**Robotic mouse for cats**

**Who and why**
- Indoor cats left alone get bored. Owners want a wheeled mouse that drives itself, rests, and wakes when the cat touches it.
- We sell online at a middle price. Parcels get dropped, and a toy that arrives dead or is chewed apart in a week comes back to us.

**Volume**
- 100,000 a year.

**Size and mass**
- At most 70 mm long without the tail, 55 mm wide and 40 mm high.
- At most 50 g, so that a paw can bat it about.

**Play**
- At least 0.8 m/s on hard floors. Thin rugs should not stop it.
- It steers itself.
- 40 minutes of driving on a charge.
- It keeps driving when a paw flips it onto its back.
- A cat will pin a running wheel. Nothing may break or overheat.

**Use**
- One obvious on/off control. Bumping into furniture must not work it.
- Its state (on, charging, full) can be seen from across a room.
- The owner can clean off hair and dirt without tools.

**Charging**
- It charges from our standard 5 V cable in under 2 hours. The cable has a Micro-USB B plug with a 6.85 x 1.8 mm tongue and a body of up to 11 x 8.5 mm.

**Safety and abuse**
- Nose, tail and any other small part a cat can grip must hold a 20 N pull in any direction.
- Battery and electronics stay out of reach of teeth.
- It survives a 0.8 m fall onto tile.
- A lithium battery, if used, needs UN 38.3 transport papers.

**Environment**
- Heated rooms, with hair, dust and saliva. No immersion.

---

The brief wants a toy under 50 g that a cat can flip, pin and bite. Being flipped decides the layout, so I start there.

**Something for two wheels to push against**

A four-wheeled car with a mouse's body over its wheels is stranded on its back. Two large wheels on one axle line, with a smaller body between them, still reach the floor either way up, and they steer by turning at unequal speeds. I take 36 mm tyres and a 32 mm body. That leaves 2 mm under the belly when level.

The body now needs something to react the drive torque. A caster would do it, but a small caster collects hair and catches on rugs. Instead the body hangs as a pendulum, and the tail touches down at about 11° nose up. I estimate the body at 33 g with its centre of mass 2.6 mm under the axle. At 11° that restores 0.033 x 9.81 x 2.6 x sin 11° = 0.16 mN m, and beyond that the tail carries the reaction and skids.

The hanging centre of mass needs ballast, because the long snout pulls it forward. Putting the cell in the belly is the cheap idea, but only 5.6 mm is free under the motor tubes and the cell is 6 mm thick. So a zinc die casting of about 9 g goes low and behind the axle. Its centre is some 8.5 mm down, which gives about 77 of the 86 g mm the pendulum needs. Zinc casts to the odd space between motor, shell and lip.

**Twenty-seven to one inside a wheel**

A 6 x 14 mm coreless motor turns at about 15,000 rpm. For 0.94 m/s the wheel needs 500 rpm, so I choose 27 to 1, which gives 555 and leaves the controller a tenth in hand. Two stages of 5.2 need 42-tooth wheels of module 0.3. The middle one would reach 7.5 + 6.3 = 13.8 mm from the axle, and the wheel's rim is bored to only 12.2 mm radius. Three stages fit: 8 to 27, 9 to 27 and 9 to 24, reaching 10.3 mm.

The train goes in the hollow of each wheel. Two 5.5 mm trains inside the 25.6 mm body would leave 14.6 mm, or 12 mm after the walls, and the motor is 14 mm long. The motors don't fit end to end either: 28 mm of motor against 20.6 mm between their front faces. They lie side by side below the axle, 7.2 mm apart, each passing the middle.

Rated torque at the wheel is 0.05 x 27 x 0.73 = 1.0 mN m. Two wheels then push with 2 x 1.0 / 18 = 0.11 N, enough for 2.4 m/s² on 46 g before rolling drag. A stalled motor gives 0.55 x 27 x 0.73 = 11 mN m. A paw that stops a running wheel dead gives about 20, by my estimate, because the rotor's inertia adds to it. At the last mesh that is 20 / 4.2 = 4.8 N on a tooth. With a form factor of 0.3 the root sees 4.8 / (2.1 x 0.35 x 0.3) = 22 MPa, about half of what damp nylon bears. That is why the last stage has the coarser module and the widest face. The centres stand roughly 0.1 mm wide of tight mesh, for mould tolerance and nylon swelling.

Pinions and cluster gears are moulded nylon, and the output gear is acetal. The half-axle is cold-headed steel, 3 mm under gear and hub but 2.4 mm at its inner end, since the 27-tooth wheels pass 1.5 mm from its centre line. The thin end runs in the drive frame and the hub's 5.6 mm boss runs in the gear cover. The tyre's middle lies between these bearings. Both housings are acetal because these journals turn in them.

**Shells, wheels and a piece used twice**

At this volume the plastic pieces are injection moulded, while the rubber buffer and the foam pad are die-cut. The ABS shells part at axle height, so bores for nose, tail and drive are half-round and draw straight out, with 1.3 mm walls and 0.6° draft. One drive frame serves both sides, turned half round, and so do cover, gears and hub. Only the wheel caps differ, in the hand of their spiral.

The frames' flanges sit in barrels on the shells' flanks. The gear covers close round those barrels and hold the shells together at the middle, while two screws from the belly hold them at the snout. Each cover takes two more screws, hidden later by a glued cap.

The TPU tyre is stretched 3 % onto the hub and glued there.

**A nose that is pressed, bitten and driven into walls**

A slide switch in the belly is hard to find and fills with hair. The nose is obvious, so it becomes the button. But it also hits every wall, so the controller switches on or off only after a 3 s press.

The TPU ball is moulded round the head of a polycarbonate plunger and through a hole in it. A 5.6 mm flange behind the snout wall holds the pull: 20 N on 10.8 mm² is 1.9 MPa. Sideways at the ball's tip, 20 N x 9.65 mm on the 4 mm stem gives 31 MPa, half of polycarbonate's yield. A 1.5 mm rubber buffer of about 5.4 N/mm stands before the switch. It gives 0.3 mm by the 1.6 N click, at 0.6 mm of travel. At 0.9 mm the ball lands on the snout and the flange on its guide, so the switch sees at most 0.6 x 5.4 = 3.2 N.

For the status light, an LED at the tail's tip would put wires between a cat's teeth. The tail is a plain 2.6 mm rod of clear TPU, lit from the main board. Its 5.6 mm square head fills a pocket between the shells. A 20 N pull puts 20 / 5.3 = 3.8 MPa in the rod.

**Cell, boards and leads**

The mean draw is 0.74 W. A bought 3.7 V, 135 mAh protected pouch holds 0.50 Wh, which is 40 minutes. It lies on foam above the main board with nothing over it, so it may swell.

The main board carries controller, motor bridges, charger, nose switch, vibration switch for waking, and LED. Two dowels set it to nose and tail. A small upright board holds the charging socket, its mouth in the belly. Motor, cell and charge leads end in plugs pressed in from above. The two on each side differ in size, and no lead reaches across. No wire crosses a moving joint.

**Putting it together**

Both frames close over the motors. Into the lower shell go ballast, socket board, drive, main board, cell, plugs, nose and tail, then the upper shell and its screws. The cluster gears follow from each side, then each axle with output gear, cover and hub already on it. Each side's drive can be tested before its tyre and cap go on. As drawn, the toy is closed for good once the caps are glued.

**What holds and what is still open**

Four changes asked for below are not in the model yet and must be made before release: a wheel that comes off by hand, a flap over the charging socket, a larger cell or a lower mean draw, and a seal or coating against saliva and dust.

- Size: met for length and height. 59.8 mm without the tail, 36 mm high, and about 38 mm with the nose fully up. The width is 54.6 mm over the caps, or 54.8 mm with both wheels floated out. That is only 0.2 mm under the limit, so the tolerances across both drives have to be added up before release.
- Mass: 46 g by estimate against 50 g, too close to call met. The flap, the wheel's lock and any larger cell will add to it, so it has to be worked out again with them and then weighed.
- Speed: met by calculation, 0.94 m/s. To be tested on a nearly flat cell.
- Steering and waking: to be tested. Moves are timed, since nothing measures the wheels' angles.
- Run time: 40 minutes on nominal capacity, with no margin. A cell that has lost any capacity falls short, so a larger cell or a lower mean draw must be found before release. To be tested on aged cells.
- Rugs: to be tested. Clearance falls to about 0.4 mm under the snout at 20° nose down, and the nose itself touches at about 21°, so pile will rub.
- On its back: both wheels still reach the floor and nose or tail takes the reaction. To be tested. On its end it topples back onto its tyres, by calculation. On flatter caps, with a dome of 36 mm radius and the centre of mass only 24.5 mm up, it would stand stably. So the dome's radius is 23.6 mm and the centre of mass 27.3 mm up. The tyre's shoulder lies 22.6 mm to the centre of its round plus 3.9, or 26.5 mm, from the toy's middle, and could still catch it halfway. The cap's rim therefore stands 0.9 mm proud of the tyre and carries the toy to 39° of tilt, where its middle is 26.5 mm up too and only sinks from there. The centre of mass lies 33 x 2.6 / 46 = 1.9 mm toward the belly, which helps it over. The toppling is to be tested, on rugs too.
- Pinned wheel: the teeth hold by calculation. The controller limits mean motor current to 0.14 A and backs off. Heat to be tested.
- Control and status light: met in layout. Brightness along the tail to be tested.
- Cleaning: tyres and shells can be wiped without tools. The rim overlaps the gear cover but nothing seals it, so hair or saliva that gets past stays in. For that dirt the need is missed. The wheel must come off by hand, yet hold a 20 N pull. Its boss must stay on the axle, since it is the outer bearing and fills the gear cover's bore; how the wheel locks to it has to be worked out.
- Saliva and dust at the electronics: not shown. The nose's stem has 0.1 mm of play all round, and its bore leads to the switch and main board. A seal there or a coating on the board must be chosen, then tested.
- Charging: the plug's tongue fits the socket. The mouth lies about 0.9 mm inside the belly, and on the bare curve the largest plug body would stop about 1.4 mm short of it. So the belly has a flat recess of 11.4 x 8.9 mm, 0.1 mm deeper than the mouth, in which an 11 x 8.5 mm body reaches it. A floor 1.1 mm thick closes the recess round the socket. Full insertion is to be tested. 135 mAh at up to 0.14 A takes an hour plus the taper. To be tested against 2 hours.
- 20 N pulls: the nose's stem and flange and the tail's rod hold by calculation. Their seats in the shells are to be tested with real bites, as are the wheels' press fits and the caps' glue. A cat may work off a tyre that is only stretched on, and though it is a 36 mm ring, a soft ring can be chewed and swallowed. So the tyre is glued to its hub and washed on the wheel. Spread over the seat's 394 mm², 20 N is 0.05 MPa, but a tooth peels, so that bond is to be tested at 20 N too.
- Battery and electronics: met for cell and main board, behind shells, screws and glued caps. The price is that the owner can't change the cell. Missed for the charging socket: its mouth stays open in the belly, and a tooth reaches it, 0.9 mm deep. A captive TPU flap must cover it, fold clear of the plug's body and itself hold 20 N. How it is anchored and kept shut has to be worked out, then tested against teeth and saliva.
- Fall and parcel: to be tested.
- UN 38.3: to be confirmed by the cell's supplier.
- Cost: not costed. Ballast and three gear stages per side are where I would look first.

design.py (build123d, millimetres) builds the pieces and their assembly, and ends with product, the parts list, where each made piece names the folder of its shop programs. Its other words: bodies: what moves as one, the first standing still; joins: how the copies of a body hold; joints: a tree, each at 0 in the pose drawn; stops: copies that meet at the end of a range; couples: gears, screws, belts and cables; followers: pushed along until they touch; rolls: how it runs on the floor; rocks: how it rocks; cables: drawn only; order: each copy with the way it comes from, and how far; show: about six seconds of the product at work; along: threaded on before the wire is fixed; bends: pressed aside as the other moves; yearly: how many are made in a year; spec: the ratings, loads, sizes and flows of such a product; drives: what moves each axis; tolerances: datums, sizes and fits that matter, by piece. Part 1 of 2:

FILE: design.py
"""Robot mouse for cats: a teardrop body hung between two driven wheels, with a push-button nose and a lit tail.

The nose points to -x and the left wheel lies at -y. Body pieces have their origin midway between the wheels, on
the axle. Wheel and gearbox pieces have z along the axle, outward from the body's middle plane, and y up.
"""

import functools
import math
from collections import namedtuple

from build123d import *


# Wheels
WHEEL_D = 36
AXLE_Z = WHEEL_D / 2
TYRE_IN, TYRE_OUT = 13.8, 21.5
TYRE_STRETCH = 0.4  # 3 % grip on the rim
CAP_R, CAP_RIM, CAP_TOP = 14.4, 22.4, 27.3  # steep, and proud of the tyre, so that the toy topples off its end
CAP_WALL, CAP_EDGE = 1.2, 0.9
SPIRAL_START, SPIRAL_R, SPIRAL_PITCH, SPIRAL_HALVES, SPIRAL_RUN_OUT = -95, 2.3, 3.5, 5, 90
GROOVE_R, GROOVE_DEPTH = 0.55, 0.3
RIM_BORE_R, RIM_EDGE_R, RIM_END = 12.2, 12.75, 14
RIM_R, RIM_FROM, RIM_TO, BEAD_R = 13.35, 14.6, 19.3, 12.6  # tyre seat and bead groove
RIM_TAB_W, RIM_TAB_H, RIM_TABS = 1.4, 0.3, 3
CAP_SEAT, HUB_TO, HUB_D, ACCESS_D = 22.1, 23.05, 5.6, 3.8  # the hub's boss is the wheel's outer journal
WEB_INSIDE = [(12.12, 18), (8.5, 21.2), (4, 21.85)]  # the web follows the gear cover's dome
WEB_OUTSIDE = [(11.35, 20.45), (10.75, 20.45), (8.9, 22.08), (3, HUB_TO)]

# Shells
BODY_R, RUMP_X = 16, 1.4
SNOUT_X, SNOUT_EDGE, SNOUT_ANGLE = -32.5, 0.4, 32
SNOUT = [(RUMP_X, BODY_R), (-6, 15.7), (-15, 13.3), (-25, 8.5), (SNOUT_X, 4.1)]
FLANK, FLANK_FLARE = 12.8, 8  # the flats that clear the wheels
BARREL_R = 10.6
BARREL_END, NOTCH_W, NOTCH_FROM = 15.2, 14, 13.9  # the lower barrels are notched for the first gears
BARREL_BORE_R, BARREL_LIP_R, BARREL_LIP = 9.55, 9, 13
COLLAR_D, COLLAR_X = 4.6, 18.6
SEAM_GAP, SEAM_DEPTH = 0.15, 0.25
WALL, RIB, DRAFT = 1.3, 0.95, 0.6
LIP_H, LIP_INSET, LIP_PLAY, LIP_RUNS = 0.7, 0.95, 0.1, ((-26.6, -15.5), (11.6, 13.6))
KEY_W, KEY_R = 1.4, 8.1  # takes the motors' reaction
PLAY, TAPER = 0.05, 0.08  # a slip fit, and the draft of a wall 7.6 deep
LEAD_IN, LEAD_ANGLE = 0.3, 30  # depth of every chamfer, and its angle in small bores

# Nose
NOSE_D, NOSE_X = 10, -36.2
NOSE_TRAVEL = 0.9  # it clicks at 0.6; then the flange meets its guide, and the ball the snout
NECK_D, NECK_BORE, SNOUT_WALL = 6.3, 6.7, 1.9  # the ball's neck sinks into the snout
STEM_D, STEM_BORE, STEM_END, GUIDE_T = 4, 4.2, -27.9, 1.1
NOSE_FLANGE_D, NOSE_FLANGE_T = 5.6, 1
HEAD_D, HEAD_FROM, HEAD_L, HEAD_HOLE = 5.6, 2.2, 3.2, 2  # the ball is moulded round this head and through its hole
BUFFER_D, BUFFER_T = 3, 1.5  # 40 Shore A, about 5.4 N/mm on the button

# Tail
TAIL_D, TAIL_BEND_X, TAIL_R, TAIL_DIP, TAIL_RISE = 2.6, 20, 120, 10, 12.5
TAIL_X, TAIL_SEAT_W = 14.3, 7.6
TAIL_HEAD, TAIL_HEAD_T, TAIL_HEAD_CORNER, TAIL_ROOT = 5.6, 1.9, 1.5, 0.6  # it fills its pocket, so it can't fold under a pull

# Tapping screws 1.7 x 6
SCREW_D, SCREW_L, TIP_ROOM, PILOT_D, CLEAR_D, BOSS_D, WELL_D = 1.7, 6, 0.5, 1.35, 1.9, 3.6, 3.6
SHELL_SCREWS, SHELL_SEAT = [(-13.9, 0), (-18.9, 0)], 0
COVER_SCREW_R, COVER_SCREW_ANGLES, COVER_SEAT = 7.1, (-20, 128), 19.2

# Gearing: three spur stages, 27 to 1, the last of a coarser module.
# The centres stand wide of tight mesh, which leaves room for the moulds' tolerances and for the nylon to swell.
# The teeth are long, so that the contact ratio is 1.3 to 1.4 as drawn and about 1 with play and tolerances against it.
# The teeth yield at about 40 mN m on the wheel; a stalled motor gives 11, and a running wheel that is stopped dead about 20.
Gear = namedtuple("Gear", "module teeth shift tip_r root_r")
MOTOR_PINION, FIRST_PINION, SECOND_PINION = Gear(0.3, 8, 0.4, 1.61, 0.84), Gear(0.3, 9, 0.4, 1.77, 0.99), Gear(0.35, 9, 0.4, 2.06, 1.17)
CLUSTER_WHEEL, OUTPUT_WHEEL, PRESSURE_ANGLE = Gear(0.3, 27, -0.2, 4.42, 3.64), Gear(0.35, 24, -0.2, 4.62, 3.73), 20
MOTOR_CENTRES, CLUSTER_CENTRES, OUTPUT_CENTRES, TIP_GAP = 5.43, 5.55, 5.92, 0.2
TOOTH_ROOM = 0.3  # over the second wheel's teeth when it has floated out
FIRST_Z, SECOND_Z, OUTPUT_Z = 14.2, 15.7, 17.45  # with all floats taken up, 0.3 stays between the planes
FIRST_W, SECOND_W, OUTPUT_W, SECOND_END = 1, 1.2, 2.1, 19.7
PINION_Z, PINION_L, PINION_HUB_D, PINION_HUB_L = 11.8, 3.8, 3.4, 1.8
PIN_D, PIN_BORE, PIN_HOLE = 1, 1.06, 1.08  # in the gears and in the cover
FIRST_PIN_Z, FIRST_PIN_L, SECOND_PIN_Z, SECOND_PIN_L = 12.2, 6, 12.9, 8  # each stands on the floor of its hole
AXLE_D, AXLE_END_D, AXLE_FROM, AXLE_COLLAR_D = 3, 2.4, 11.3, 4.2
AXLE_PLAY, JOURNAL_PLAY, THRUST_D = 0.1, 0.12, 7.4  # the knurl swells the hub's journal by 0.03
GEAR_HUB_R, GEAR_RIM_R, GEAR_RECESS, OUTPUT_RECESS = 1.3, 2.85, 0.3, 0.6  # the recesses sink the gates
MOTOR_PRESS, SHAFT_PRESS, PIN_PRESS, AXLE_PRESS = 0.1, 0.02, 0.05, 0.03  # a pin is 5 % tight, as is usual in acetal at this size
FLOAT, WHEEL_FLOAT, PINION_FLOAT = 0.1, 0.15, 0.2  # a cluster gear floats 0.1 each way, a wheel 0.1 out and 0.15 in
STAGES = [wheel.teeth / pinion.teeth for wheel, pinion in ((OUTPUT_WHEEL, SECOND_PINION), (CLUSTER_WHEEL, FIRST_PINION), (CLUSTER_WHEEL, MOTOR_PINION))]
FIRST_END = SECOND_Z + SECOND_W
COLLAR_TO, HUB_FROM = OUTPUT_Z + OUTPUT_RECESS, OUTPUT_Z + OUTPUT_W - OUTPUT_RECESS

# Motors, drive frames and gear covers
MOTOR_D, MOTOR_L, MOTOR_FACE, MOTOR_AT = 6, 14, 10.3, (3.6, -5)
SHAFT_D, SHAFT_L, SHAFT_FLAT, PINION_STOP_D = 0.8, 5, 0.25, 1.6  # the flat lies that far from the axis
MOTOR_GRIP, CRUSH_RIB_W = 2.4, 1.2
TUBE_D, CRADLE_BORE, PINION_HOLE = 8.2, 5.4, 4.2
WING_TO, WING_Z, WING_T = 9.1, -2.4, 1.1  # one frame's wing lies over the keel weight, the other's over the socket board
PLATE_FROM, PLATE_TO, PLATE_WEB, AXLE_BOSS_D, POST_D, POST_SOCKET = 11, 14, 1.2, 4.4, 3.5, 2
COVER_R, COVER_FROM = 11.55, TYRE_IN  # the black ring inside each wheel's rim
COVER_TOP, COVER_WALL, COVER_BOSS_D, PEDESTAL_D, SKIRT_PLAY = 21.5, 1, 5.3, 3.1, 0.2
ROOF = SECOND_END + FLOAT
COVER_OUTSIDE, COVER_INSIDE = [(11.47, 17.8), (8.25, 20.85), (THRUST_D / 2, COVER_TOP)], [(8, ROOF), (10.6, 17.35)]

# Boards, cell and keel weight
BOARD_T, BOARD_Z = 0.8, 0.8  # the parts hang under the main board, and its sockets lie on top
BOARD_EDGE = [(14, 5), (10.5, 9.7), (-11.7, 9.7), (-14, 7.3), (-23.1, 7.3), (-25.5, 4.6)]
BOARD_REST_X, BOARD_REST_Y = 13.1, 2.7
DOWELS, DOWEL_D, DOWEL_HOLE, DOWEL_SLOT, DOWEL_POST_D = [(-10.4, 8.3), (-10.4, -8.3)], 1.1, 1.2, 1.5, 2.1  # the second hole is a slot
SWITCH_SIZE, BUTTON_SIZE, BUTTON_TRAVEL = (3.5, 4.7, 1.65), (1, 2.6, 1), 0.3
BUTTON_X = STEM_END + BUFFER_T
SWITCH_X = BUTTON_X + BUTTON_SIZE[0] + SWITCH_SIZE[0] / 2
LED_SIZE, LED_X = (1.5, 3, 1), 13.05
SENSOR_D, SENSOR_L, SENSOR_AT = 2.6, 7, (-16.9, -4.6)
USB_SIZE, USB_MOUTH, USB_OVERHANG, USB_WINDOW = (7.4, 5.5, 2.5), -14.6, 1.3, (3.2, 8.2)  # Micro-USB B
USB_TONGUE = (6.9, 1.85, 3.6)  # takes a Micro-USB B plug of 6.85 x 1.8
USB_RECESS = (8.9, 11.4)  # lets a plug's body of up to 8.5 x 11 reach the mouth
SOCKET_BOARD_X, SOCKET_BOARD_W, SOCKET_BOARD_TOP = -9.1, 10.4, WING_Z - 0.15
SLOT_TOP, SLOT_GRIP, SLOT_PLAY = -8.4, 0.9, 0.15
CELL_SIZE, CELL_X, GUARD_L, GUARD_H = (22, 15, 6), -0.4, 2, 4  # the pack, with its protection board folded on the front end
FENCE_RUN, FENCE_GAP, FENCE_Z = (-8.5, 7.5), 0.5, 3.2  # nothing stands over the cell, which may swell by a tenth
PAD_SIZE, PAD_CORNER = (18, 13, 0.5), 1
KEEL_FROM, KEEL_TO, KEEL_TOP, KEEL_W, KEEL_GAP = 0, 12.8, -1, 19.5, 0.3
KEEL_PLAY, KEEL_STOP_W, KEEL_STOP_TOP, KEEL_CHEEK_RUN, KEEL_CHEEK_TOP = 0.15, 12, -11.5, (8.1, 10.6), -3.5  # its pocket
ACH_PITCH, ACH_MARGIN, ACH_FROM, ACH_TO, ACH_H, ACH_WALL, ACH_FLOOR, ACH_CATCH = 1.2, 3, -2, 2.3, 1.4, 0.7, 0.2, 0.3  # JST ACH sockets
MOTOR_SOCKET_X, SUPPLY_SOCKET_X, SOCKET_Y = -20.7, -14.9, 4.45
WIRE_D = 0.55  # 32 AWG
SOCKET_PADS = [(3.8, -3.8), (3.8, -7)]
BOARD_TOP = BOARD_Z + BOARD_T
CELL_Z = BOARD_TOP + PAD_SIZE[2]
SOCKET_EDGE = USB_MOUTH + USB_OVERHANG
LEAD_FLARE = LEAD_IN * math.tan(math.radians(LEAD_ANGLE))
SLOPE = math.tan(math.radians(DRAFT))
UP = (Align.CENTER, Align.CENTER, Align.MIN)


def polar(radius, angle):
    return radius * math.cos(math.radians(angle)), radius * math.sin(math.radians(angle))


def bearing(start, end):
    return math.degrees(math.atan2(end[1] - start[1], end[0] - start[0]))


def ahead_of(at, centres):
    """The next gear pin clockwise round the axle, that far from the gear before it."""
    r = math.hypot(*at)
    return polar(OUTPUT_CENTRES, bearing((0, 0), at) - math.degrees(math.acos((r**2 + OUTPUT_CENTRES**2 - centres**2) / (2 * r * OUTPUT_CENTRES))))


FIRST_AT = ahead_of(MOTOR_AT, MOTOR_CENTRES)
SECOND_AT = ahead_of(FIRST_AT, CLUSTER_CENTRES)
COVER_SCREWS = [polar(COVER_SCREW_R, angle) for angle in COVER_SCREW_ANGLES]


def meshed(wheel_at, wheel_angle, pinion_at, pinion, ratio):
    """The angle at which a pinion's teeth lie in the gaps of its wheel."""
    line = bearing(wheel_at, pinion_at)
    return line + 180 + 180 / pinion.teeth - (wheel_angle - line) * ratio


def turned(*corners):
    """A solid of revolution about z through corners (radius, z)."""
    with BuildPart() as solid:
        with BuildSketch(Plane.XZ):
            with BuildLine():
                Polyline(*corners, close=True)
            make_face()
        revolve(axis=Axis.Z)
    return solid.part


def post(d, tip, root):
    """A round post or core pin along z, d across at its tip and drafted toward its root."""
    return turned((0, tip), (d / 2, tip), (d / 2 + SLOPE * abs(root - tip), root), (0, root))


def rib(x0, x1, y0, y1, tip, root):
    """A rib along z, of that outline at its tip and drafted toward its root."""
    grow = 2 * SLOPE * abs(root - tip)
    with BuildPart() as solid:
        with BuildSketch(Plane(((x0 + x1) / 2, (y0 + y1) / 2, root), x_dir=(1, 0, 0), z_dir=(0, 0, tip - root))):
            Rectangle(abs(x1 - x0) + grow, abs(y1 - y0) + grow)
        extrude(amount=abs(root - tip), taper=DRAFT)
    return solid.part


def guide_rib(x0, x1, y0, y1, tip, root):
    """A rib with a lead-in round its tip."""
    shoulder = tip + math.copysign(LEAD_IN, root - tip)
    with BuildPart() as solid:
        add(rib(x0, x1, y0, y1, shoulder, root))
        with BuildSketch(Plane(((x0 + x1) / 2, (y0 + y1) / 2, shoulder), x_dir=(1, 0, 0), z_dir=(0, 0, tip - root))):
            Rectangle(abs(x1 - x0), abs(y1 - y0))
        extrude(amount=LEAD_IN, taper=LEAD_ANGLE)
    return solid.part


def bore(d, z0, z1):
    """A hole along z with a lead-in at z0."""
    return turned((0, z0), (d / 2 + LEAD_FLARE, z0), (d / 2, z0 + math.copysign(LEAD_IN, z1 - z0)), (d / 2, z1), (0, z1))


def rod(d, x0, x1):
    """A cylinder on the body's long axis."""
    return Solid.make_cylinder(d / 2, x1 - x0, Plane.YZ.offset(x0))


@functools.cache
def profile(inset):
    """Half the teardrop's outline, that far under its skin."""
    crown = Edge.make_spline([Vector(*p) for p in SNOUT], [Vector(-1, 0), Vector(*polar(1, 180 + SNOUT_ANGLE))])
    points = [crown @ (k / 10) + (crown % (k / 10)).rotate(Axis.Z, 90) * inset for k in range(11)]
    with BuildSketch() as sketch:
        with BuildLine():
            CenterArc((RUMP_X, 0), BODY_R - inset, 0, 90)
            Spline(*points, tangents=[crown % 0, crown % 1])
            Polyline(points[-1], (points[-1].X, 0), (RUMP_X + BODY_R - inset, 0))
        make_face()
        if inset:
            split(bisect_by=Plane.YZ.offset(SNOUT_X + inset))
        else:
            fillet(sketch.vertices().group_by(Axis.X)[0].sort_by(Axis.Y)[-1], SNOUT_EDGE)
    return sketch.sketch


def slab(half_width, side):
    """All that lies above (side 1) or below (-1) the seam between two drafted flanks."""
    deep = BODY_R + 2
    narrow = half_width - deep * SLOPE
    with BuildPart() as solid:
        with BuildSketch(Plane.YZ):
            with BuildLine():
                Polyline((half_width, 0), (narrow, side * deep), (-narrow, side * deep), (-half_width, 0), close=True)
            make_face()
        extrude(amount=3 * BODY_R, both=True)
    return solid.part


def barrel(radius, half_length, side):
    with BuildPart() as solid:
        Cylinder(radius, 2 * half_length + 2, rotation=(90, 0, 0))
        add(slab(half_length, side), mode=Mode.INTERSECT)
    return solid.part


def between_wheels(inset):
    """Seen from above: the flanks run straight past the gear covers, and flare ahead of them."""
    y, ahead = FLANK - inset, 2 * BODY_R
    right = [(ahead, y), (-COVER_R, y), (-COVER_R - ahead, y + ahead * math.tan(math.radians(FLANK_FLARE)))]
    with BuildSketch() as sketch:
        Polygon(*right, *[(x, -y) for x, y in reversed(right)], align=None)
    return sketch.sketch


@functools.cache
def teardrop(inset, side):
    """The upper or lower half of the body, that far under its skin."""
    with BuildPart() as solid:
        revolve(profile(inset).faces(), Axis((0, 0, 0), (side, 0, 0)), 180)
        with BuildSketch(Plane(origin=(0, 0, 0), x_dir=(1, 0, 0), z_dir=(0, 0, side))):
            add(between_wheels(inset))
        extrude(amount=BODY_R + 1, taper=DRAFT, mode=Mode.INTERSECT)
    return solid.part


def plan(inset):
    with BuildSketch() as sketch:
        add(profile(inset))
        mirror(about=Plane.XZ)
    return sketch.sketch


def seam_outline(inset):
    with BuildSketch() as sketch:
        add(plan(inset))
        add(between_wheels(inset), mode=Mode.INTERSECT)
    return sketch.sketch


def lip_outline(inset, spare):
    """Where the lip runs: along the snout and round the rump."""
    with BuildSketch() as sketch:
        for x0, x1 in LIP_RUNS:
            with Locations(((x0 + x1) / 2, 0)):
                Rectangle(x1 - x0 + 2 * spare, 2 * BODY_R)
        add(plan(inset), mode=Mode.INTERSECT)
    return sketch.sketch


def lip():
    """It stands inside the upper shell's rebate, on a rim that fades into the lower shell's wall."""
    inset, fade = LIP_INSET + LIP_PLAY, BODY_R / 2
    with BuildPart() as solid:
        extrude(lip_outline(WALL / 4, 0), amount=fade, dir=(0, 0, -1))
        add(teardrop(WALL / 2, -1), mode=Mode.INTERSECT)
        extrude(lip_outline(inset, 0), amount=LIP_H, dir=(0, 0, 1))
        loft([Pos(0, 0, LIP_H) * plan(inset + RIB), Pos(0, 0, -fade) * plan(inset + RIB + 0.2)], ruled=True, mode=Mode.SUBTRACT)
    return solid.part


@functools.cache
def outer_body(side):
    """The outside of a shell: teardrop, side barrels and tail collar."""
    with BuildPart() as solid:
        add(rod(COLLAR_D, BODY_R, COLLAR_X))
        fillet(solid.edges().group_by(Axis.X)[-1], 0.4)
        split(bisect_by=Plane.XY, keep=Keep.TOP if side > 0 else Keep.BOTTOM)
        add(teardrop(0, side))
        add(barrel(BARREL_R, BARREL_END, side))
    return solid.part


def tail_head(spare=0):
    """Square, so that the tail can't turn; a cone leads from it into the rod."""
    back, r = TAIL_X + TAIL_HEAD_T + spare, (TAIL_D + spare) / 2
    with BuildPart() as head:
        with BuildSketch(Plane.YZ.offset(back)):
            RectangleRounded(TAIL_HEAD + spare, TAIL_HEAD + spare, TAIL_HEAD_CORNER)
        extrude(amount=-TAIL_HEAD_T - 2 * spare)
        add(Solid.make_cone(r + TAIL_ROOT, r, TAIL_ROOT, Plane.YZ.offset(back)))
    return head.part


def bowl(side):
    """What both shells share: the wall, the seats of the drive, the plunger's guide and the tail's seat."""
    deep = side * BODY_R
    guide_x = SNOUT_X + SNOUT_WALL + NOSE_FLANGE_T + NOSE_TRAVEL + SLOPE * NOSE_FLANGE_D / 2
    with BuildPart() as room:
        add(teardrop(WALL, side))
        split(bisect_by=Plane.YZ.offset(SNOUT_X + SNOUT_WALL))
        add(barrel(BARREL_BORE_R, BARREL_LIP, side))
        add(barrel(BARREL_LIP_R, BARREL_END + 1, side))
        add(rib(guide_x, guide_x + GUIDE_T, -BODY_R, BODY_R, 0, deep), mode=Mode.SUBTRACT)
        add(rib(TAIL_X + FLOAT, COLLAR_X, -TAIL_SEAT_W / 2, TAIL_SEAT_W / 2, 0, deep), mode=Mode.SUBTRACT)
    with BuildPart() as shell:
        add(outer_body(side))
        add(room.part, mode=Mode.SUBTRACT)
        add(rod(STEM_BORE, SNOUT_X - 1, BUTTON_X), mode=Mode.SUBTRACT)
        add(rod(NECK_BORE, SNOUT_X - 1, SNOUT_X + NOSE_TRAVEL + PLAY), mode=Mode.SUBTRACT)
        add(rod(TAIL_D + PLAY, TAIL_X, COLLAR_X + 1), mode=Mode.SUBTRACT)
    return shell.part


def board_rests(tip, root):
    """Two ribs before the tail's head; the main board's rear edge lies between those of the two shells."""
    return [rib(BOARD_REST_X, TAIL_X + 0.3, way * BOARD_REST_Y - RIB / 2, way * BOARD_REST_Y + RIB / 2, tip, root) for way in (1, -1)]


def make_upper_shell():
    with BuildPart() as inside:  # screw bosses, flat fences beside the cell, and ribs on the board
        with Locations(*SHELL_SCREWS):
            add(post(BOSS_D, BOARD_TOP, BODY_R))
        for way in (1, -1):
            y = CELL_SIZE[1] / 2 + FENCE_GAP
            add(guide_rib(*FENCE_RUN, way * y, way * (y + RIB), FENCE_Z, BODY_R))
        add(board_rests(BOARD_TOP + PLAY, BODY_R))
        add(teardrop(WALL / 2, 1), mode=Mode.INTERSECT)
    with BuildPart() as shell:
        add(bowl(1))
        add(inside.part)
        add(tail_head(PLAY), mode=Mode.SUBTRACT)
        with BuildPart(mode=Mode.PRIVATE) as pilots:  # cored up to the wall
            with Locations(*SHELL_SCREWS):
                add(post(PILOT_D - 2 * SLOPE * (BODY_R - SCREW_L / 2), BODY_R, BOARD_TOP))
            add(teardrop(WALL, 1), mode=Mode.INTERSECT)
        add(pilots.part, mode=Mode.SUBTRACT)
        extrude(lip_outline(LIP_INSET, 0.2), amount=LIP_H + 0.1, dir=(0, 0, 1), mode=Mode.SUBTRACT)
        with BuildSketch():  # the seam's shadow line
            Rectangle(6 * BODY_R, 2 * BODY_R)
            add(seam_outline(SEAM_DEPTH), mode=Mode.SUBTRACT)
            Rectangle(2 * COVER_R, 2 * BODY_R, mode=Mode.SUBTRACT)
            with Locations((BODY_R, 0)):
                Rectangle(BODY_R / 2, COLLAR_D + 0.2, mode=Mode.SUBTRACT)
        extrude(amount=SEAM_GAP, mode=Mode.SUBTRACT)
    return shell.part


def socket_board_outline(spare=0):
    """In the board's own plane: x across the body, y up."""
    half = SOCKET_BOARD_W / 2 + spare
    right = [(half - SLOT_GRIP, SOCKET_EDGE), (half, SOCKET_EDGE + SLOT_GRIP), (half, SOCKET_BOARD_TOP)]
    return right + [(-x, y) for x, y in reversed(right)]


def plug_recess():
    """The recess in the belly for the charging plug's body, and the block inside that gives it a floor."""
    x, half = SOCKET_BOARD_X + BOARD_T + USB_SIZE[2] / 2, USB_RECESS[1] / 2
    front, back = x - USB_RECESS[0] / 2, x + USB_RECESS[0] / 2
    recess = rib(front, back, -half, half, USB_MOUTH + FLOAT, -BODY_R - 1)
    return recess, rib(front, KEEL_FROM - RIB, -half, half, SOCKET_EDGE - FLOAT, -BODY_R)


def belly_openings():
    """The two screw wells and the window of the charging socket."""
    x = SOCKET_BOARD_X + BOARD_T + USB_SIZE[2] / 2
    window = rib(x - USB_WINDOW[0] / 2, x + USB_WINDOW[0] / 2, -USB_WINDOW[1] / 2, USB_WINDOW[1] / 2, -BODY_R - 1, SOCKET_EDGE + 1)
    return [window, *(Pos(*at) * post(WELL_D, SHELL_SEAT, -BODY_R - 1) for at in SHELL_SCREWS)]


def keel_pocket():
    """A stop ahead of the keel weight and a cheek on each side; the board's rests stand behind it."""
    x, y = KEEL_FROM - KEEL_PLAY, KEEL_W / 2 + KEEL_PLAY
    stop = guide_rib(x - RIB, x, -KEEL_STOP_W / 2, KEEL_STOP_W / 2, KEEL_STOP_TOP, -BODY_R)
    return [stop, *(guide_rib(*KEEL_CHEEK_RUN, way * y, way * (y + RIB), KEEL_CHEEK_TOP, -BODY_R) for way in (1, -1))]


def make_lower_shell():
    edge = SOCKET_BOARD_W / 2
    recess, recess_floor = plug_recess()
    with BuildPart() as inside:  # screw wells, the socket board's slot, the keel's pocket and the main board's rests
        with Locations(*SHELL_SCREWS):
            add(post(WELL_D + 2 * RIB, 0, -BODY_R))
        for way in (1, -1):
            add(rib(SOCKET_BOARD_X - FLOAT - RIB, SOCKET_BOARD_X + BOARD_T + FLOAT + RIB, way * (edge - SLOT_GRIP), way * (edge + SLOT_PLAY + RIB), SLOT_TOP, -BODY_R))
        add(rib(SHELL_SCREWS[1][0], SHELL_SCREWS[0][0], -WELL_D / 2, WELL_D / 2, 0, -BODY_R))
        add(board_rests(0, -BODY_R))
        add(keel_pocket())
        add(recess_floor)
        with Locations(*DOWELS):
            add(post(DOWEL_POST_D, 0, -BODY_R))
        add(teardrop(WALL / 2, -1), mode=Mode.INTERSECT)
    with BuildPart() as shell:
        add(bowl(-1))
        add(inside.part)
        add(lip())
        with BuildSketch():
            with Locations(*[((BOARD_REST_X + TAIL_X - PLAY) / 2, way * BOARD_REST_Y) for way in (1, -1)]):
                Rectangle(TAIL_X - PLAY - BOARD_REST_X, RIB)
            with Locations(*SHELL_SCREWS):
                Circle(WELL_D / 2 + RIB)
            with Locations(((SHELL_SCREWS[0][0] + SHELL_SCREWS[1][0]) / 2, 0)):
                Rectangle(WELL_D, WELL_D)
            with Locations(*DOWELS):
                Circle(DOWEL_POST_D / 2)
        extrude(amount=BOARD_Z)
        with Locations(*DOWELS):  # they set the switch to the nose, and the LED to the tail
            add(turned((0, BOARD_Z), (DOWEL_D / 2, BOARD_Z), (DOWEL_D / 2, BOARD_TOP), (DOWEL_D / 2 - LEAD_FLARE, BOARD_TOP + LEAD_IN), (0, BOARD_TOP + LEAD_IN)))
        add(tail_head(PLAY), mode=Mode.SUBTRACT)
        with Locations(*SHELL_SCREWS):
            Cylinder(CLEAR_D / 2, 2 * SCREW_L, mode=Mode.SUBTRACT)
        with BuildPart(mode=Mode.PRIVATE) as keys:
            add(rib(-KEY_W / 2, KEY_W / 2, -BODY_R, BODY_R, -KEY_R, -BARREL_BORE_R))
            add(slab(BARREL_END, -1), mode=Mode.INTERSECT)
            add(slab(BARREL_LIP, -1), mode=Mode.SUBTRACT)
        add(keys.part)
        with BuildPart(mode=Mode.PRIVATE) as notches:
            Box(NOTCH_W, 2 * BODY_R, 2 * BODY_R)
            add(slab(NOTCH_FROM, -1), mode=Mode.SUBTRACT)
            split(bisect_by=Plane.XY.offset(-1), keep=Keep.BOTTOM)
        add(notches.part, mode=Mode.SUBTRACT)
        with BuildSketch(Plane.YZ.offset(SOCKET_BOARD_X - FLOAT)):
            Polygon(*socket_board_outline(SLOT_PLAY), align=None)
        extrude(amount=BOARD_T + 2 * FLOAT, mode=Mode.SUBTRACT)
        add(belly_openings(), mode=Mode.SUBTRACT)
        add(recess, mode=Mode.SUBTRACT)
    return shell.part


@functools.cache
def make_nose_plunger():
    """Along z, ahead of the snout's face."""
    end, stem, head, front = SNOUT_X - STEM_END, STEM_D / 2, HEAD_D / 2, HEAD_FROM + HEAD_L
    with BuildPart() as plunger:
        add(turned((0, end), (stem - LEAD_FLARE, end), (stem, end + LEAD_IN), (stem, HEAD_FROM), (head, HEAD_FROM), (head, front - 1), (head - 1, front), (0, front)))
        with BuildSketch(Plane.XY.offset(-SNOUT_WALL)):
            Circle(NOSE_FLANGE_D / 2)
        extrude(amount=-NOSE_FLANGE_T)
        with Locations((0, 0, HEAD_FROM + HEAD_L / 2)):
            Cylinder(HEAD_HOLE / 2, HEAD_D + 1, rotation=(90, 0, 0), mode=Mode.SUBTRACT)
    return plunger.part


def nose_ball_outside():
    with BuildPart() as ball:
        with Locations((0, 0, SNOUT_X - NOSE_X)):
            Sphere(NOSE_D / 2)
        split(bisect_by=Plane.XY.offset(NOSE_TRAVEL))
        Cylinder(NECK_D / 2, NOSE_TRAVEL, align=UP)
    return ball.part


def make_nose_ball():
    """Along z, like the plunger, on which it is moulded."""
    with BuildPart() as ball:
        add(nose_ball_outside())
        add(make_nose_plunger(), mode=Mode.SUBTRACT)
    return ball.part


def make_switch_buffer():
    """On the plunger's end: it takes up the tolerances and the overtravel, and keeps a crash off the switch."""
    with BuildPart() as buffer:
        Cylinder(BUFFER_D / 2, BUFFER_T, align=UP)
    return buffer.part


def make_tail():
    """A clear rod of 90 Shore A that guides the LED's light."""
    with BuildPart() as tail:
        with BuildLine(Plane.XZ) as path:
            root = Line((TAIL_X, 0), (TAIL_BEND_X, 0))
            dip = JernArc(root @ 1, root % 1, TAIL_R, -TAIL_DIP)
            JernArc(dip @ 1, dip % 1, TAIL_R, TAIL_RISE)
        with BuildSketch(Plane.YZ.offset(TAIL_X)):
            Circle(TAIL_D / 2)
        sweep(path=path.line)
        fillet(tail.faces().sort_by(Axis.X)[-1].edges(), 0.7)
        add(tail_head())
    return tail.part


def make_tyre():
    """65 Shore A. Its lip and bead close round the hub's rim, and glue in the seat keeps it there."""
    # Seat and bead are drawn slack, and the tread as fitted
    round_r, middle = (TYRE_OUT - TYRE_IN) / 2, (TYRE_IN + TYRE_OUT) / 2
    under_cap, seat, bead, centre = TYRE_OUT - CAP_EDGE, RIM_R - TYRE_STRETCH, BEAD_R - TYRE_STRETCH, WHEEL_D / 2 - round_r
    with BuildPart() as tyre:
        with BuildSketch(Plane.XZ):
            with Locations((centre, middle)):
                Circle(round_r)
                Rectangle(round_r, round_r, align=Align.MAX)
            with BuildLine():
                Polyline((0, 0), (RIM_EDGE_R, 0), (RIM_EDGE_R, RIM_END), (seat, RIM_END + seat - RIM_EDGE_R), (seat, RIM_TO), (bead, RIM_TO), (bead, under_cap),
                         (CAP_R + PLAY, under_cap), (CAP_R + PLAY, CAP_TOP), (0, CAP_TOP), close=True)
            make_face(mode=Mode.SUBTRACT)
        revolve(axis=Axis.Z)
    return tyre.part


def make_wheel_hub():
    """Its boss runs greased in the acetal gear cover, at 0.02 MPa and 0.15 m/s, and stops on the output gear. The cover's screws are driven through its web."""
    journal, thrust = HUB_D / 2, COVER_TOP + WHEEL_FLOAT
    with BuildPart() as hub:
        add(turned((RIM_BORE_R, RIM_END), (RIM_EDGE_R, RIM_END), (RIM_R, RIM_FROM), (RIM_R - TAPER, RIM_TO), (BEAD_R, RIM_TO), (BEAD_R - FLOAT, CAP_SEAT),
                   (BEAD_R - CAP_WALL, CAP_SEAT), *WEB_OUTSIDE, (0, HUB_TO), (0, HUB_FROM), (journal - LEAD_IN, HUB_FROM), (journal, HUB_FROM + LEAD_IN),
                   (journal, thrust), (THRUST_D / 2, thrust), *reversed(WEB_INSIDE)))
        add(bore(AXLE_D - AXLE_PRESS, HUB_FROM, HUB_TO), mode=Mode.SUBTRACT)
        with PolarLocations(0, RIM_TABS, 90):
            add(rib(RIM_BORE_R - RIM_TAB_H, RIM_BORE_R + 0.2, -RIM_TAB_W / 2, RIM_TAB_W / 2, RIM_END, WEB_INSIDE[0][1] + 0.6))
        with Locations(*COVER_SCREWS):
            Cylinder(ACCESS_D / 2, HUB_TO, align=UP, mode=Mode.SUBTRACT)
    return hub.part


def spiral_groove(dome_r):
    """A round-bottomed groove of half circles on the dome, which winds outward clockwise."""
    path_r, centre = dome_r + GROOVE_R - GROOVE_DEPTH, Vector(0, 0, CAP_TOP - dome_r)
    radii = [SPIRAL_R + k * SPIRAL_PITCH / 2 for k in range(SPIRAL_HALVES + 1)]
    turns = [centre + Vector(*polar(r, SPIRAL_START - 180 * k), math.sqrt(path_r**2 - r**2)) for k, r in enumerate(radii)]
    arcs = [(a, (a + b) / 2 - centre, 180) for a, b in zip(turns, turns[1:])] + [(turns[-1], Vector(0, 0, 1), SPIRAL_RUN_OUT)]
    pieces = []
    for start, axis, angle in arcs:
        with BuildPart() as arc:
            with BuildSketch(Plane(start, x_dir=start - centre, z_dir=axis.cross(start - centre))):
                Circle(GROOVE_R)
            revolve(axis=Axis(centre, -axis), revolution_arc=angle)
        pieces.append(arc.part)
    ends = (turns[0], turns[-1].rotate(Axis.Z, -SPIRAL_RUN_OUT))
    return pieces + [Solid.make_sphere(GROOVE_R + 0.03, Plane(end, z_dir=(1, 0, 0))) for end in ends]


@functools.cache
def make_left_cap():
    rise, under, seat = CAP_TOP - CAP_RIM, TYRE_OUT - CAP_EDGE, BEAD_R - CAP_WALL
    dome_r = (CAP_R**2 + rise**2) / (2 * rise)
    inner_r = dome_r - CAP_WALL
    spring = (seat, CAP_TOP - dome_r + math.sqrt(inner_r**2 - seat**2))
    with BuildPart() as cap:
        with BuildSketch(Plane.XZ):
            with BuildLine():
                RadiusArc((0, CAP_TOP), (CAP_R, CAP_RIM), dome_r)
                Polyline((CAP_R, CAP_RIM), (CAP_R, under), (BEAD_R + LEAD_IN, under), (BEAD_R, under + LEAD_IN), (BEAD_R, CAP_SEAT), (seat, CAP_SEAT), spring)
                RadiusArc((0, CAP_TOP - CAP_WALL), spring, inner_r)
                Line((0, CAP_TOP - CAP_WALL), (0, CAP_TOP))
            make_face()
        revolve(axis=Axis.Z)
        for cut in spiral_groove(dome_r):
            add(cut, mode=Mode.SUBTRACT)
    return cap.part


def make_right_cap():
    with BuildPart() as cap:
        mirror(make_left_cap(), Plane.YZ)
    return cap.part


def gear_outline(gear):
    """Involute teeth with full round roots, the first of them on +x."""
    alpha, pitch_r, step = math.radians(PRESSURE_ANGLE), gear.module * gear.teeth / 2, 360 / gear.teeth
    base_r, thick = pitch_r * math.cos(alpha), gear.module * (math.pi / 2 + 2 * gear.shift * math.tan(alpha))

    def half(radius):
        angle = math.acos(min(base_r / radius, 1))
        return math.degrees(thick / (2 * pitch_r) + math.tan(alpha) - alpha - math.tan(angle) + angle)

    roll = math.sqrt(gear.tip_r**2 - base_r**2)
    flank = [math.hypot(base_r, roll * k / 4) for k in range(5)]
    neck_r = gear.root_r / (1 - math.radians(step / 2 - half(base_r)))
    undercut = neck_r < base_r - 0.05  # a pinion's flank runs on radially, and lets the wheel's tip pass
    foot_r = neck_r if undercut else base_r
    with BuildSketch() as sketch:
        with BuildLine():
            for k in range(gear.teeth):
                sides = [[polar(r, k * step + way * half(r)) for r in (foot_r, *flank)] for way in (-1, 1)]
                for side in sides:
                    if undercut:
                        Line(*side[:2])
                    ThreePointArc(*side[1:4])
                    ThreePointArc(*side[3:])
                Line(sides[0][-1], sides[1][-1])
                ThreePointArc(sides[1][0], polar(gear.root_r, (k + 0.5) * step), polar(foot_r, (k + 1) * step - half(foot_r)))
        make_face()
    return sketch.sketch


def pinion_teeth(gear, length):
    """Their ends are chamfered, so that the wheel slides into mesh."""
    r = gear.tip_r
    with BuildPart() as teeth:
        extrude(gear_outline(gear), amount=length, dir=(0, 0, 1))
        add(turned((r - LEAD_IN, length), (r + 1, length), (r + 1, length - LEAD_IN - 1)), mode=Mode.SUBTRACT)
    return teeth.part


def make_pinion():
    """Driven by the shaft's flat, and shut in between the flat's end and a stop in the gear cover."""
    with BuildPart() as pinion:
        add(pinion_teeth(MOTOR_PINION, PINION_L))
        Cylinder(PINION_HUB_D / 2, PINION_HUB_L, align=UP)
        with BuildPart(mode=Mode.PRIVATE) as hole:  # a funnel all round, so that it finds the flat with a twist
            Cylinder((SHAFT_D - SHAFT_PRESS) / 2, PINION_L, align=UP)
            split(bisect_by=Plane.YZ.offset(SHAFT_FLAT), keep=Keep.BOTTOM)
            Cone(SHAFT_D / 2 + LEAD_IN, SHAFT_D / 2 - LEAD_IN, 2 * LEAD_IN, align=UP)
        add(hole.part, mode=Mode.SUBTRACT)
    return pinion.part


def cluster_gear(width, pinion, length):
    with BuildPart() as gear:
        extrude(gear_outline(CLUSTER_WHEEL), amount=width, dir=(0, 0, 1))
        add(pinion_teeth(pinion, length))
        add(turned((GEAR_HUB_R, 0), (GEAR_RIM_R, 0), (GEAR_RIM_R - LEAD_FLARE, GEAR_RECESS), (GEAR_HUB_R + LEAD_FLARE, GEAR_RECESS)), mode=Mode.SUBTRACT)
        add(bore(PIN_BORE, 0, length), mode=Mode.SUBTRACT)
    return gear.part


def make_first_cluster():
    return cluster_gear(FIRST_W, FIRST_PINION, FIRST_END - FIRST_Z)


def make_second_cluster():
    return cluster_gear(SECOND_W, SECOND_PINION, SECOND_END - SECOND_Z)


def make_output_gear():
    """Alike on both sides. Its web is pressed on the knurl, between the axle's collar and the hub's boss."""
    r, middle = GEAR_RIM_R, OUTPUT_W / 2
    with BuildPart() as gear:
        extrude(gear_outline(OUTPUT_WHEEL), amount=middle, dir=(0, 0, 1))
        add(turned((0, 0), (r + FLOAT, 0), (r, OUTPUT_RECESS), (0, OUTPUT_RECESS)), mode=Mode.SUBTRACT)
        Cylinder((AXLE_D - AXLE_PRESS) / 2, middle, align=UP, mode=Mode.SUBTRACT)
        mirror(about=Plane.XY.offset(middle))
    return gear.part


def axle_profile(start=AXLE_FROM):
    """Corners (radius, z). When a wheel is pulled, the collar holds the output gear against the gear cover."""
    r, end, collar, tip = AXLE_D / 2, AXLE_END_D / 2, AXLE_COLLAR_D / 2, HUB_TO - PLAY
    return [(0, start), (end - LEAD_IN, start), (end, AXLE_FROM + LEAD_IN), (end, OUTPUT_Z - LEAD_IN), (end + LEAD_IN, OUTPUT_Z), (collar, OUTPUT_Z), (collar, COLLAR_TO),
            (r, COLLAR_TO), (r, tip - LEAD_IN), (r - LEAD_IN, tip), (0, tip)]


def make_half_axle():
    """Its thin end runs in the frame, and stands on the anvil while gear and hub are pressed on."""
    with BuildPart() as axle:  # the straight knurl under gear and hub rises 0.1 over its seat and is drawn plain
        with BuildSketch(Plane.XZ):
            Polygon(*axle_profile(), align=None)
        revolve(axis=Axis.Z)
    return axle.part


def pedestal(at, tip, root, passing_at, passing):
    """The boss on which a cluster gear ends, flattened where a neighbour's teeth pass."""
    with BuildPart() as boss:
        with BuildSketch(Plane.XY.offset(min(tip, root))):
            with Locations(at):
                Circle(PEDESTAL_D / 2)
            with Locations(passing_at):
                Circle(passing.tip_r + TIP_GAP, mode=Mode.SUBTRACT)
        extrude(amount=abs(tip - root))
    return boss.part


def plate_pocket():
    """Cores the frame's plate from behind, round its bosses."""
    with BuildPart() as pocket:
        with BuildSketch(Plane.XY.offset(PLATE_FROM)):
            Circle(BARREL_LIP_R - RIB - PLAY)
            split(bisect_by=Plane((0, RIB, 0), z_dir=(0, 1, 0)))
            Circle(AXLE_BOSS_D / 2 + 0.2, mode=Mode.SUBTRACT)
            with Locations(*COVER_SCREWS):
                Circle(POST_D / 2, mode=Mode.SUBTRACT)
        extrude(amount=PLATE_TO - PLATE_FROM - PLATE_WEB)
    return pocket.part


def make_drive_frame():
    """Half of the drive: it grips its own motor, and its open cradle takes the back end of the other."""
    other, back = (-MOTOR_AT[0], MOTOR_AT[1]), MOTOR_L - MOTOR_FACE
    flange, spigot, step = BARREL_BORE_R - 0.1, BARREL_LIP_R - PLAY, BARREL_LIP - 0.15
    loose, tight, floor = MOTOR_D / 2 + PLAY, (MOTOR_D - MOTOR_PRESS) / 2, AXLE_FROM - 2 * WHEEL_FLOAT
    post_top, pilot, grip = COVER_SEAT - COVER_WALL, POST_D / 2 - PLAY, MOTOR_FACE - MOTOR_GRIP
    with BuildPart() as frame:
        with Locations(MOTOR_AT, other):
            add(post(TUBE_D, 0, PLATE_FROM))
        add(rib(other[0] - TUBE_D, other[0] - 0.2, other[1] + 0.2, other[1] + TUBE_D, PLATE_FROM, 0), mode=Mode.SUBTRACT)  # way out for the leads
        add(rib(MOTOR_AT[0] + loose / 2, WING_TO - PLATE_FROM * SLOPE, WING_Z, WING_Z + WING_T, 0, PLATE_FROM))
        add(turned((0, PLATE_FROM), (flange, PLATE_FROM), (flange, step), (spigot, step), (spigot, PLATE_TO), (0, PLATE_TO)))
        add(plate_pocket(), mode=Mode.SUBTRACT)
        add(post(AXLE_BOSS_D, floor - RIB, PLATE_FROM))
        with Locations(*COVER_SCREWS):
            add(turned((0, post_top), (pilot - LEAD_IN, post_top), (pilot, post_top - LEAD_IN), (pilot + PLAY, PLATE_TO), (0, PLATE_TO)))
            add(post(PILOT_D - 0.1, COVER_SEAT - SCREW_L - TIP_ROOM, post_top), mode=Mode.SUBTRACT)
        add(pedestal(FIRST_AT, FIRST_Z - FLOAT, PLATE_TO, (0, 0), OUTPUT_WHEEL))
        add(pedestal(SECOND_AT, SECOND_Z - FLOAT, PLATE_TO, FIRST_AT, CLUSTER_WHEEL))
        for at, gear_z, pin_z in ((FIRST_AT, FIRST_Z, FIRST_PIN_Z), (SECOND_AT, SECOND_Z, SECOND_PIN_Z)):
            with Locations(at):
                add(bore(PIN_D - PIN_PRESS, gear_z - FLOAT, pin_z), mode=Mode.SUBTRACT)
        add(bore(AXLE_END_D + AXLE_PLAY, PLATE_TO, floor), mode=Mode.SUBTRACT)
        with Locations(MOTOR_AT):
            add(turned((0, 0), (loose + TAPER + LEAD_FLARE, 0), (loose + TAPER, LEAD_IN), (loose, grip - 0.3), (tight, grip), (tight, MOTOR_FACE), (PINION_HOLE / 2, MOTOR_FACE),
                       (PINION_HOLE / 2 + PLAY, PLATE_TO), (0, PLATE_TO)), mode=Mode.SUBTRACT)
        with BuildSketch(Plane.XY.offset(grip - 0.3)):  # leaves four crush ribs
            with Locations(MOTOR_AT):
                Circle(loose)
                Rectangle(TUBE_D, CRUSH_RIB_W, rotation=45, mode=Mode.SUBTRACT)
                Rectangle(CRUSH_RIB_W, TUBE_D, rotation=45, mode=Mode.SUBTRACT)
        extrude(amount=MOTOR_GRIP + 0.3, mode=Mode.SUBTRACT)
        with Locations(other):
            add(turned((0, 0), (loose + PLAY + LEAD_FLARE, 0), (loose + PLAY, LEAD_IN), (loose, back + FLOAT), (CRADLE_BORE / 2, back + FLOAT),
                       (CRADLE_BORE / 2 - 0.12, PLATE_FROM), (0, PLATE_FROM)), mode=Mode.SUBTRACT)
        with BuildSketch(Plane.XY.offset(step)):  # notch for the shell's key
            with Locations((0, -KEY_R + 0.1 - 1)):
                Rectangle(KEY_W + 0.15, 2)
        extrude(amount=PLATE_TO - step, mode=Mode.SUBTRACT)
    return frame.part


def make_gear_cover():
    """Its skirt closes round the barrels of both shells. The frame's posts enter their sockets before the gear pins meet it."""
    skirt, post_top, thrust = BARREL_R + SKIRT_PLAY / 2, COVER_SEAT - COVER_WALL, OUTPUT_Z + OUTPUT_W + FLOAT
    with BuildPart() as cover:
        add(turned((skirt + LEAD_IN, COVER_FROM), (COVER_R, COVER_FROM), *COVER_OUTSIDE, (0, COVER_TOP), (0, ROOF), *COVER_INSIDE,
                   (skirt, BARREL_END), (skirt + 0.02, COVER_FROM + LEAD_IN)))
        with BuildPart(mode=Mode.PRIVATE) as bosses:
            with Locations(*COVER_SCREWS):
                add(post(COVER_BOSS_D, post_top - POST_SOCKET, ROOF))
            Cylinder(OUTPUT_WHEEL.tip_r + TIP_GAP + FLOAT, ROOF, align=UP, mode=Mode.SUBTRACT)
            add(turned((0, COVER_FROM), (COVER_R, COVER_FROM), *COVER_OUTSIDE, (0, COVER_TOP)), mode=Mode.INTERSECT)
        add(bosses.part)
        add(post(THRUST_D, thrust, ROOF))
        add(pedestal(FIRST_AT, FIRST_END + FLOAT, ROOF, (0, 0), OUTPUT_WHEEL))
        with Locations((*SECOND_AT, SECOND_Z)):  # the pedestal's tip is set back where the second wheel's teeth pass
            Cylinder(CLUSTER_WHEEL.tip_r + TIP_GAP, SECOND_W + FLOAT + TOOTH_ROOM, align=UP, mode=Mode.SUBTRACT)
        with Locations(MOTOR_AT):
            add(post(PINION_STOP_D, PINION_Z + PINION_L + PINION_FLOAT, ROOF))
        with Locations(*COVER_SCREWS):
            add(post(WELL_D - 0.2, COVER_SEAT, COVER_TOP), mode=Mode.SUBTRACT)
            add(bore(POST_D, post_top - POST_SOCKET, post_top), mode=Mode.SUBTRACT)
            Cylinder(CLEAR_D / 2, COVER_TOP, align=UP, mode=Mode.SUBTRACT)
        for at, gear_end in ((FIRST_AT, FIRST_END), (SECOND_AT, SECOND_END)):
            with Locations(at):
                add(bore(PIN_HOLE, gear_end + FLOAT, COVER_TOP), mode=Mode.SUBTRACT)
        add(bore(HUB_D + JOURNAL_PLAY, COVER_TOP, thrust), mode=Mode.SUBTRACT)
    return cover.part

def make_keel_weight():
    """The body is a pendulum with no caster. This weight, low and behind the axle, balances the snout and gives the wheels something to push against."""
    x, z = MOTOR_AT
    clear, step_x, step_z = TUBE_D / 2 + KEEL_GAP, WING_TO + KEEL_GAP, WING_Z - KEEL_GAP
    with BuildPart() as weight:
        with BuildSketch(Plane.XZ):
            with BuildLine():
                Polyline((x + clear, z), (x + clear, step_z), (step_x, step_z), (step_x, KEEL_TOP), (KEEL_TO, KEEL_TOP), (KEEL_TO, -BODY_R),
                         (KEEL_FROM, -BODY_R), (KEEL_FROM, z - clear), (x, z - clear))
                CenterArc((x, z), clear, -90, 90)
            make_face()
        extrude(amount=KEEL_W / 2, both=True, taper=1)
        with Locations((RUMP_X, 0)):
            Sphere(BODY_R - WALL - PLAY, mode=Mode.INTERSECT)
            Cylinder(BODY_R - LIP_INSET - RIB - KEEL_GAP, 2 * BODY_R, mode=Mode.INTERSECT)  # passes the lip
    return weight.part


def main_board_outline():
    return BOARD_EDGE + [(x, -y) for x, y in reversed(BOARD_EDGE)]


def make_main_board():
    """Parts side up; it is fitted with its parts down."""
    with BuildPart() as board:
        with BuildSketch():
            Polygon(*main_board_outline(), align=None)
            with Locations(*SHELL_SCREWS):
                Circle(CLEAR_D / 2, mode=Mode.SUBTRACT)
            with Locations(DOWELS[1]):
                Circle(DOWEL_HOLE / 2, mode=Mode.SUBTRACT)
            with Locations(DOWELS[0]):
                SlotOverall(DOWEL_SLOT, DOWEL_HOLE, rotation=90, mode=Mode.SUBTRACT)
        extrude(amount=BOARD_T)
    return board.part


def make_socket_board():
    with BuildPart() as board:
        with BuildSketch():
            Polygon(*socket_board_outline(), align=None)
        extrude(amount=BOARD_T)
    return board.part


def make_foam_pad():
    with BuildPart() as pad:
        with BuildSketch():
            RectangleRounded(*PAD_SIZE[:2], PAD_CORNER)
        extrude(amount=PAD_SIZE[2])
    return pad.part


def make_cell():
    length, width, height = CELL_SIZE
    with BuildPart() as cell:
        with Locations((GUARD_L / 2, 0)):
            Box(length - GUARD_L, width, height, align=UP)
        fillet(cell.edges(), 0.8)
        with Locations((GUARD_L - length / 2, 0, (height - GUARD_H) / 2)):
            Box(2 * GUARD_L, width - 2, GUARD_H, align=UP)
    return cell.part


def make_motor():
    """The case, behind its front face."""
    with BuildPart() as motor:
        Cylinder(MOTOR_D / 2, MOTOR_L, rotation=(180, 0, 0), align=UP)
        chamfer(motor.edges().filter_by(GeomType.CIRCLE), 0.15)
        Hole(SHAFT_D / 2 + 0.02, MOTOR_L - 2)
    return motor.part


def make_motor_shaft():
    with BuildPart() as shaft:
        with Locations((0, 0, 2.05 - MOTOR_L)):
            Cylinder(SHAFT_D / 2, MOTOR_L - 2.05 + SHAFT_L, align=UP)
        chamfer(shaft.edges().group_by(Axis.Z)[-1], 0.1)
        with Locations((SHAFT_FLAT, 0, PINION_Z + LEAD_IN - MOTOR_FACE)):
            Box(SHAFT_D, SHAFT_D, SHAFT_L, align=(Align.MIN, Align.CENTER, Align.MIN), mode=Mode.SUBTRACT)
    return shaft.part


def make_gear_pin(length):
    with BuildPart() as pin:
        Cylinder(PIN_D / 2, length, align=UP)
        chamfer(pin.edges().filter_by(GeomType.CIRCLE), 0.1)
    return pin.part


def make_screw():
    r = SCREW_D / 2
    with BuildPart() as screw:
        add(turned((0, -SCREW_L), (0.15, -SCREW_L), (r, 1.35 - SCREW_L), (r, 0), (1.6, 0), (1.6, 0.8), (1.1, 1.4), (0, 1.4)))
        with BuildSketch(Plane.XY.offset(1.4)):
            Rectangle(1.8, 0.4)
            Rectangle(0.4, 1.8)
        extrude(amount=-0.8, mode=Mode.SUBTRACT)
    return screw.part


def make_nose_switch():
    with BuildPart() as switch:
        Box(*SWITCH_SIZE, align=UP)
        with Locations((-SWITCH_SIZE[0] / 2, 0, BOARD_Z)):
            Box(2 * BUTTON_SIZE[0], BUTTON_SIZE[1] + 0.1, BUTTON_SIZE[2] + 0.1, mode=Mode.SUBTRACT)
    return switch.part


def make_switch_button():
    with BuildPart() as button:
        with Locations((BUTTON_X - SWITCH_X, 0, BOARD_Z)):
            Box(2 * BUTTON_SIZE[0] - BUTTON_TRAVEL, *BUTTON_SIZE[1:], align=(Align.MIN, Align.CENTER, Align.CENTER))
    return button.part


def make_tail_led():
    deep, wide, high = LED_SIZE
    with BuildPart() as led:
        with BuildSketch():
            with Locations((deep / 2 - 1, 0)):
                Circle(1)
                Rectangle(2, wide, align=(Align.MAX, Align.CENTER))
            Rectangle(deep, wide, mode=Mode.INTERSECT)
        extrude(amount=high)
    return led.part


def make_vibration_switch():
    with BuildPart() as switch:
        with Locations((0, 0, SENSOR_D / 2)):
            Cylinder(SENSOR_D / 2 - 0.1, SENSOR_L - 1, rotation=(0, 90, 0))
        with GridLocations(SENSOR_L - 1, 0, 2, 1):
            Box(1, SENSOR_D, SENSOR_D, align=UP)
    return switch.part


def make_charging_socket():
    """Its mouth lies at y = 0 and faces -y."""
    wide, high, deep = USB_TONGUE
    with BuildPart() as socket:
        Box(*USB_SIZE, align=(Align.CENTER, Align.MIN, Align.MIN))
        fillet(socket.edges().filter_by(Axis.Y), 0.5)
        with BuildSketch(Plane.XZ) as mouth:
            with Locations((0, USB_SIZE[2] / 2)):
                Rectangle(wide, high)
            chamfer(mouth.vertices().group_by(Axis.Y)[0], 0.7)
            with Locations((0, USB_SIZE[2] / 2 + 0.35)):
                Rectangle(5, 0.6, mode=Mode.SUBTRACT)
        extrude(amount=-deep, mode=Mode.SUBTRACT)
    return socket.part


def make_lead_plug(ways):
    """Its wires leave toward +y. A lug on each side keys it, and snaps under the socket's wall."""
    width, length = (ways - 1) * ACH_PITCH + ACH_MARGIN - 2 * ACH_WALL, ACH_TO - ACH_FROM - ACH_WALL
    with BuildPart() as plug:
        with Locations((0, ACH_TO, ACH_FLOOR)):
            Box(width, length, ACH_H - ACH_FLOOR, align=(Align.CENTER, Align.MAX, Align.MIN))
        with BuildSketch(Plane.XZ):
            right = [(width / 2, ACH_FLOOR), (width / 2 + ACH_CATCH, ACH_H / 2), (width / 2, ACH_H / 2 + ACH_CATCH)]
            Polygon(*right, *[(-x, z) for x, z in reversed(right)], align=None)
        extrude(amount=ACH_PITCH / 2, both=True)
    return plug.part


def make_lead_socket(ways):
    """The plug is pressed into it from above."""
    with BuildPart() as socket:
        with Locations((0, ACH_FROM)):
            Box((ways - 1) * ACH_PITCH + ACH_MARGIN, ACH_TO - ACH_FROM, ACH_H, align=(Align.CENTER, Align.MIN, Align.MIN))
        add(make_lead_plug(ways), mode=Mode.SUBTRACT)
    return socket.part


BODY = Location((0, 0, AXLE_Z))
LEFT = BODY * Rotation(90, 0, 0)
RIGHT = BODY * Rotation(0, 0, 180) * Rotation(90, 0, 0)
SIDES = (LEFT, RIGHT)
NOSE = BODY * Location((SNOUT_X, 0, 0), (0, -90, 0))
MAIN_BOARD = BODY * Location((0, 0, BOARD_TOP), (180, 0, 0))
ON_BOARD = MAIN_BOARD * Pos(0, 0, BOARD_T)
SOCKET_BOARD = BODY * Location(Plane.YZ.offset(SOCKET_BOARD_X))
MOTOR_SOCKETS, SUPPLY_SOCKETS = ([BODY * Location((x, way * SOCKET_Y, BOARD_TOP), 90 - 90 * way) for way in (1, -1)] for x in (MOTOR_SOCKET_X, SUPPLY_SOCKET_X))
SECOND_TURN = meshed((0, 0), 0, SECOND_AT, SECOND_PINION, STAGES[0])
FIRST_TURN = meshed(SECOND_AT, SECOND_TURN, FIRST_AT, FIRST_PINION, STAGES[1])
MOTOR_TURN = meshed(FIRST_AT, FIRST_TURN, MOTOR_AT, MOTOR_PINION, STAGES[2])

if __name__ == "__main__":
    tyre, hub, axle, frame, cover = make_tyre(), make_wheel_hub(), make_half_axle(), make_drive_frame(), make_gear_cover()
    pinion, first, second, output = make_pinion(), make_first_cluster(), make_second_cluster(), make_output_gear()
    motor, shaft, screw, pin, long_pin = make_motor(), make_motor_shaft(), make_screw(), make_gear_pin(FIRST_PIN_L), make_gear_pin(SECOND_PIN_L)
    motor_socket, motor_plug, supply_socket, supply_plug = make_lead_socket(2), make_lead_plug(2), make_lead_socket(3), make_lead_plug(3)
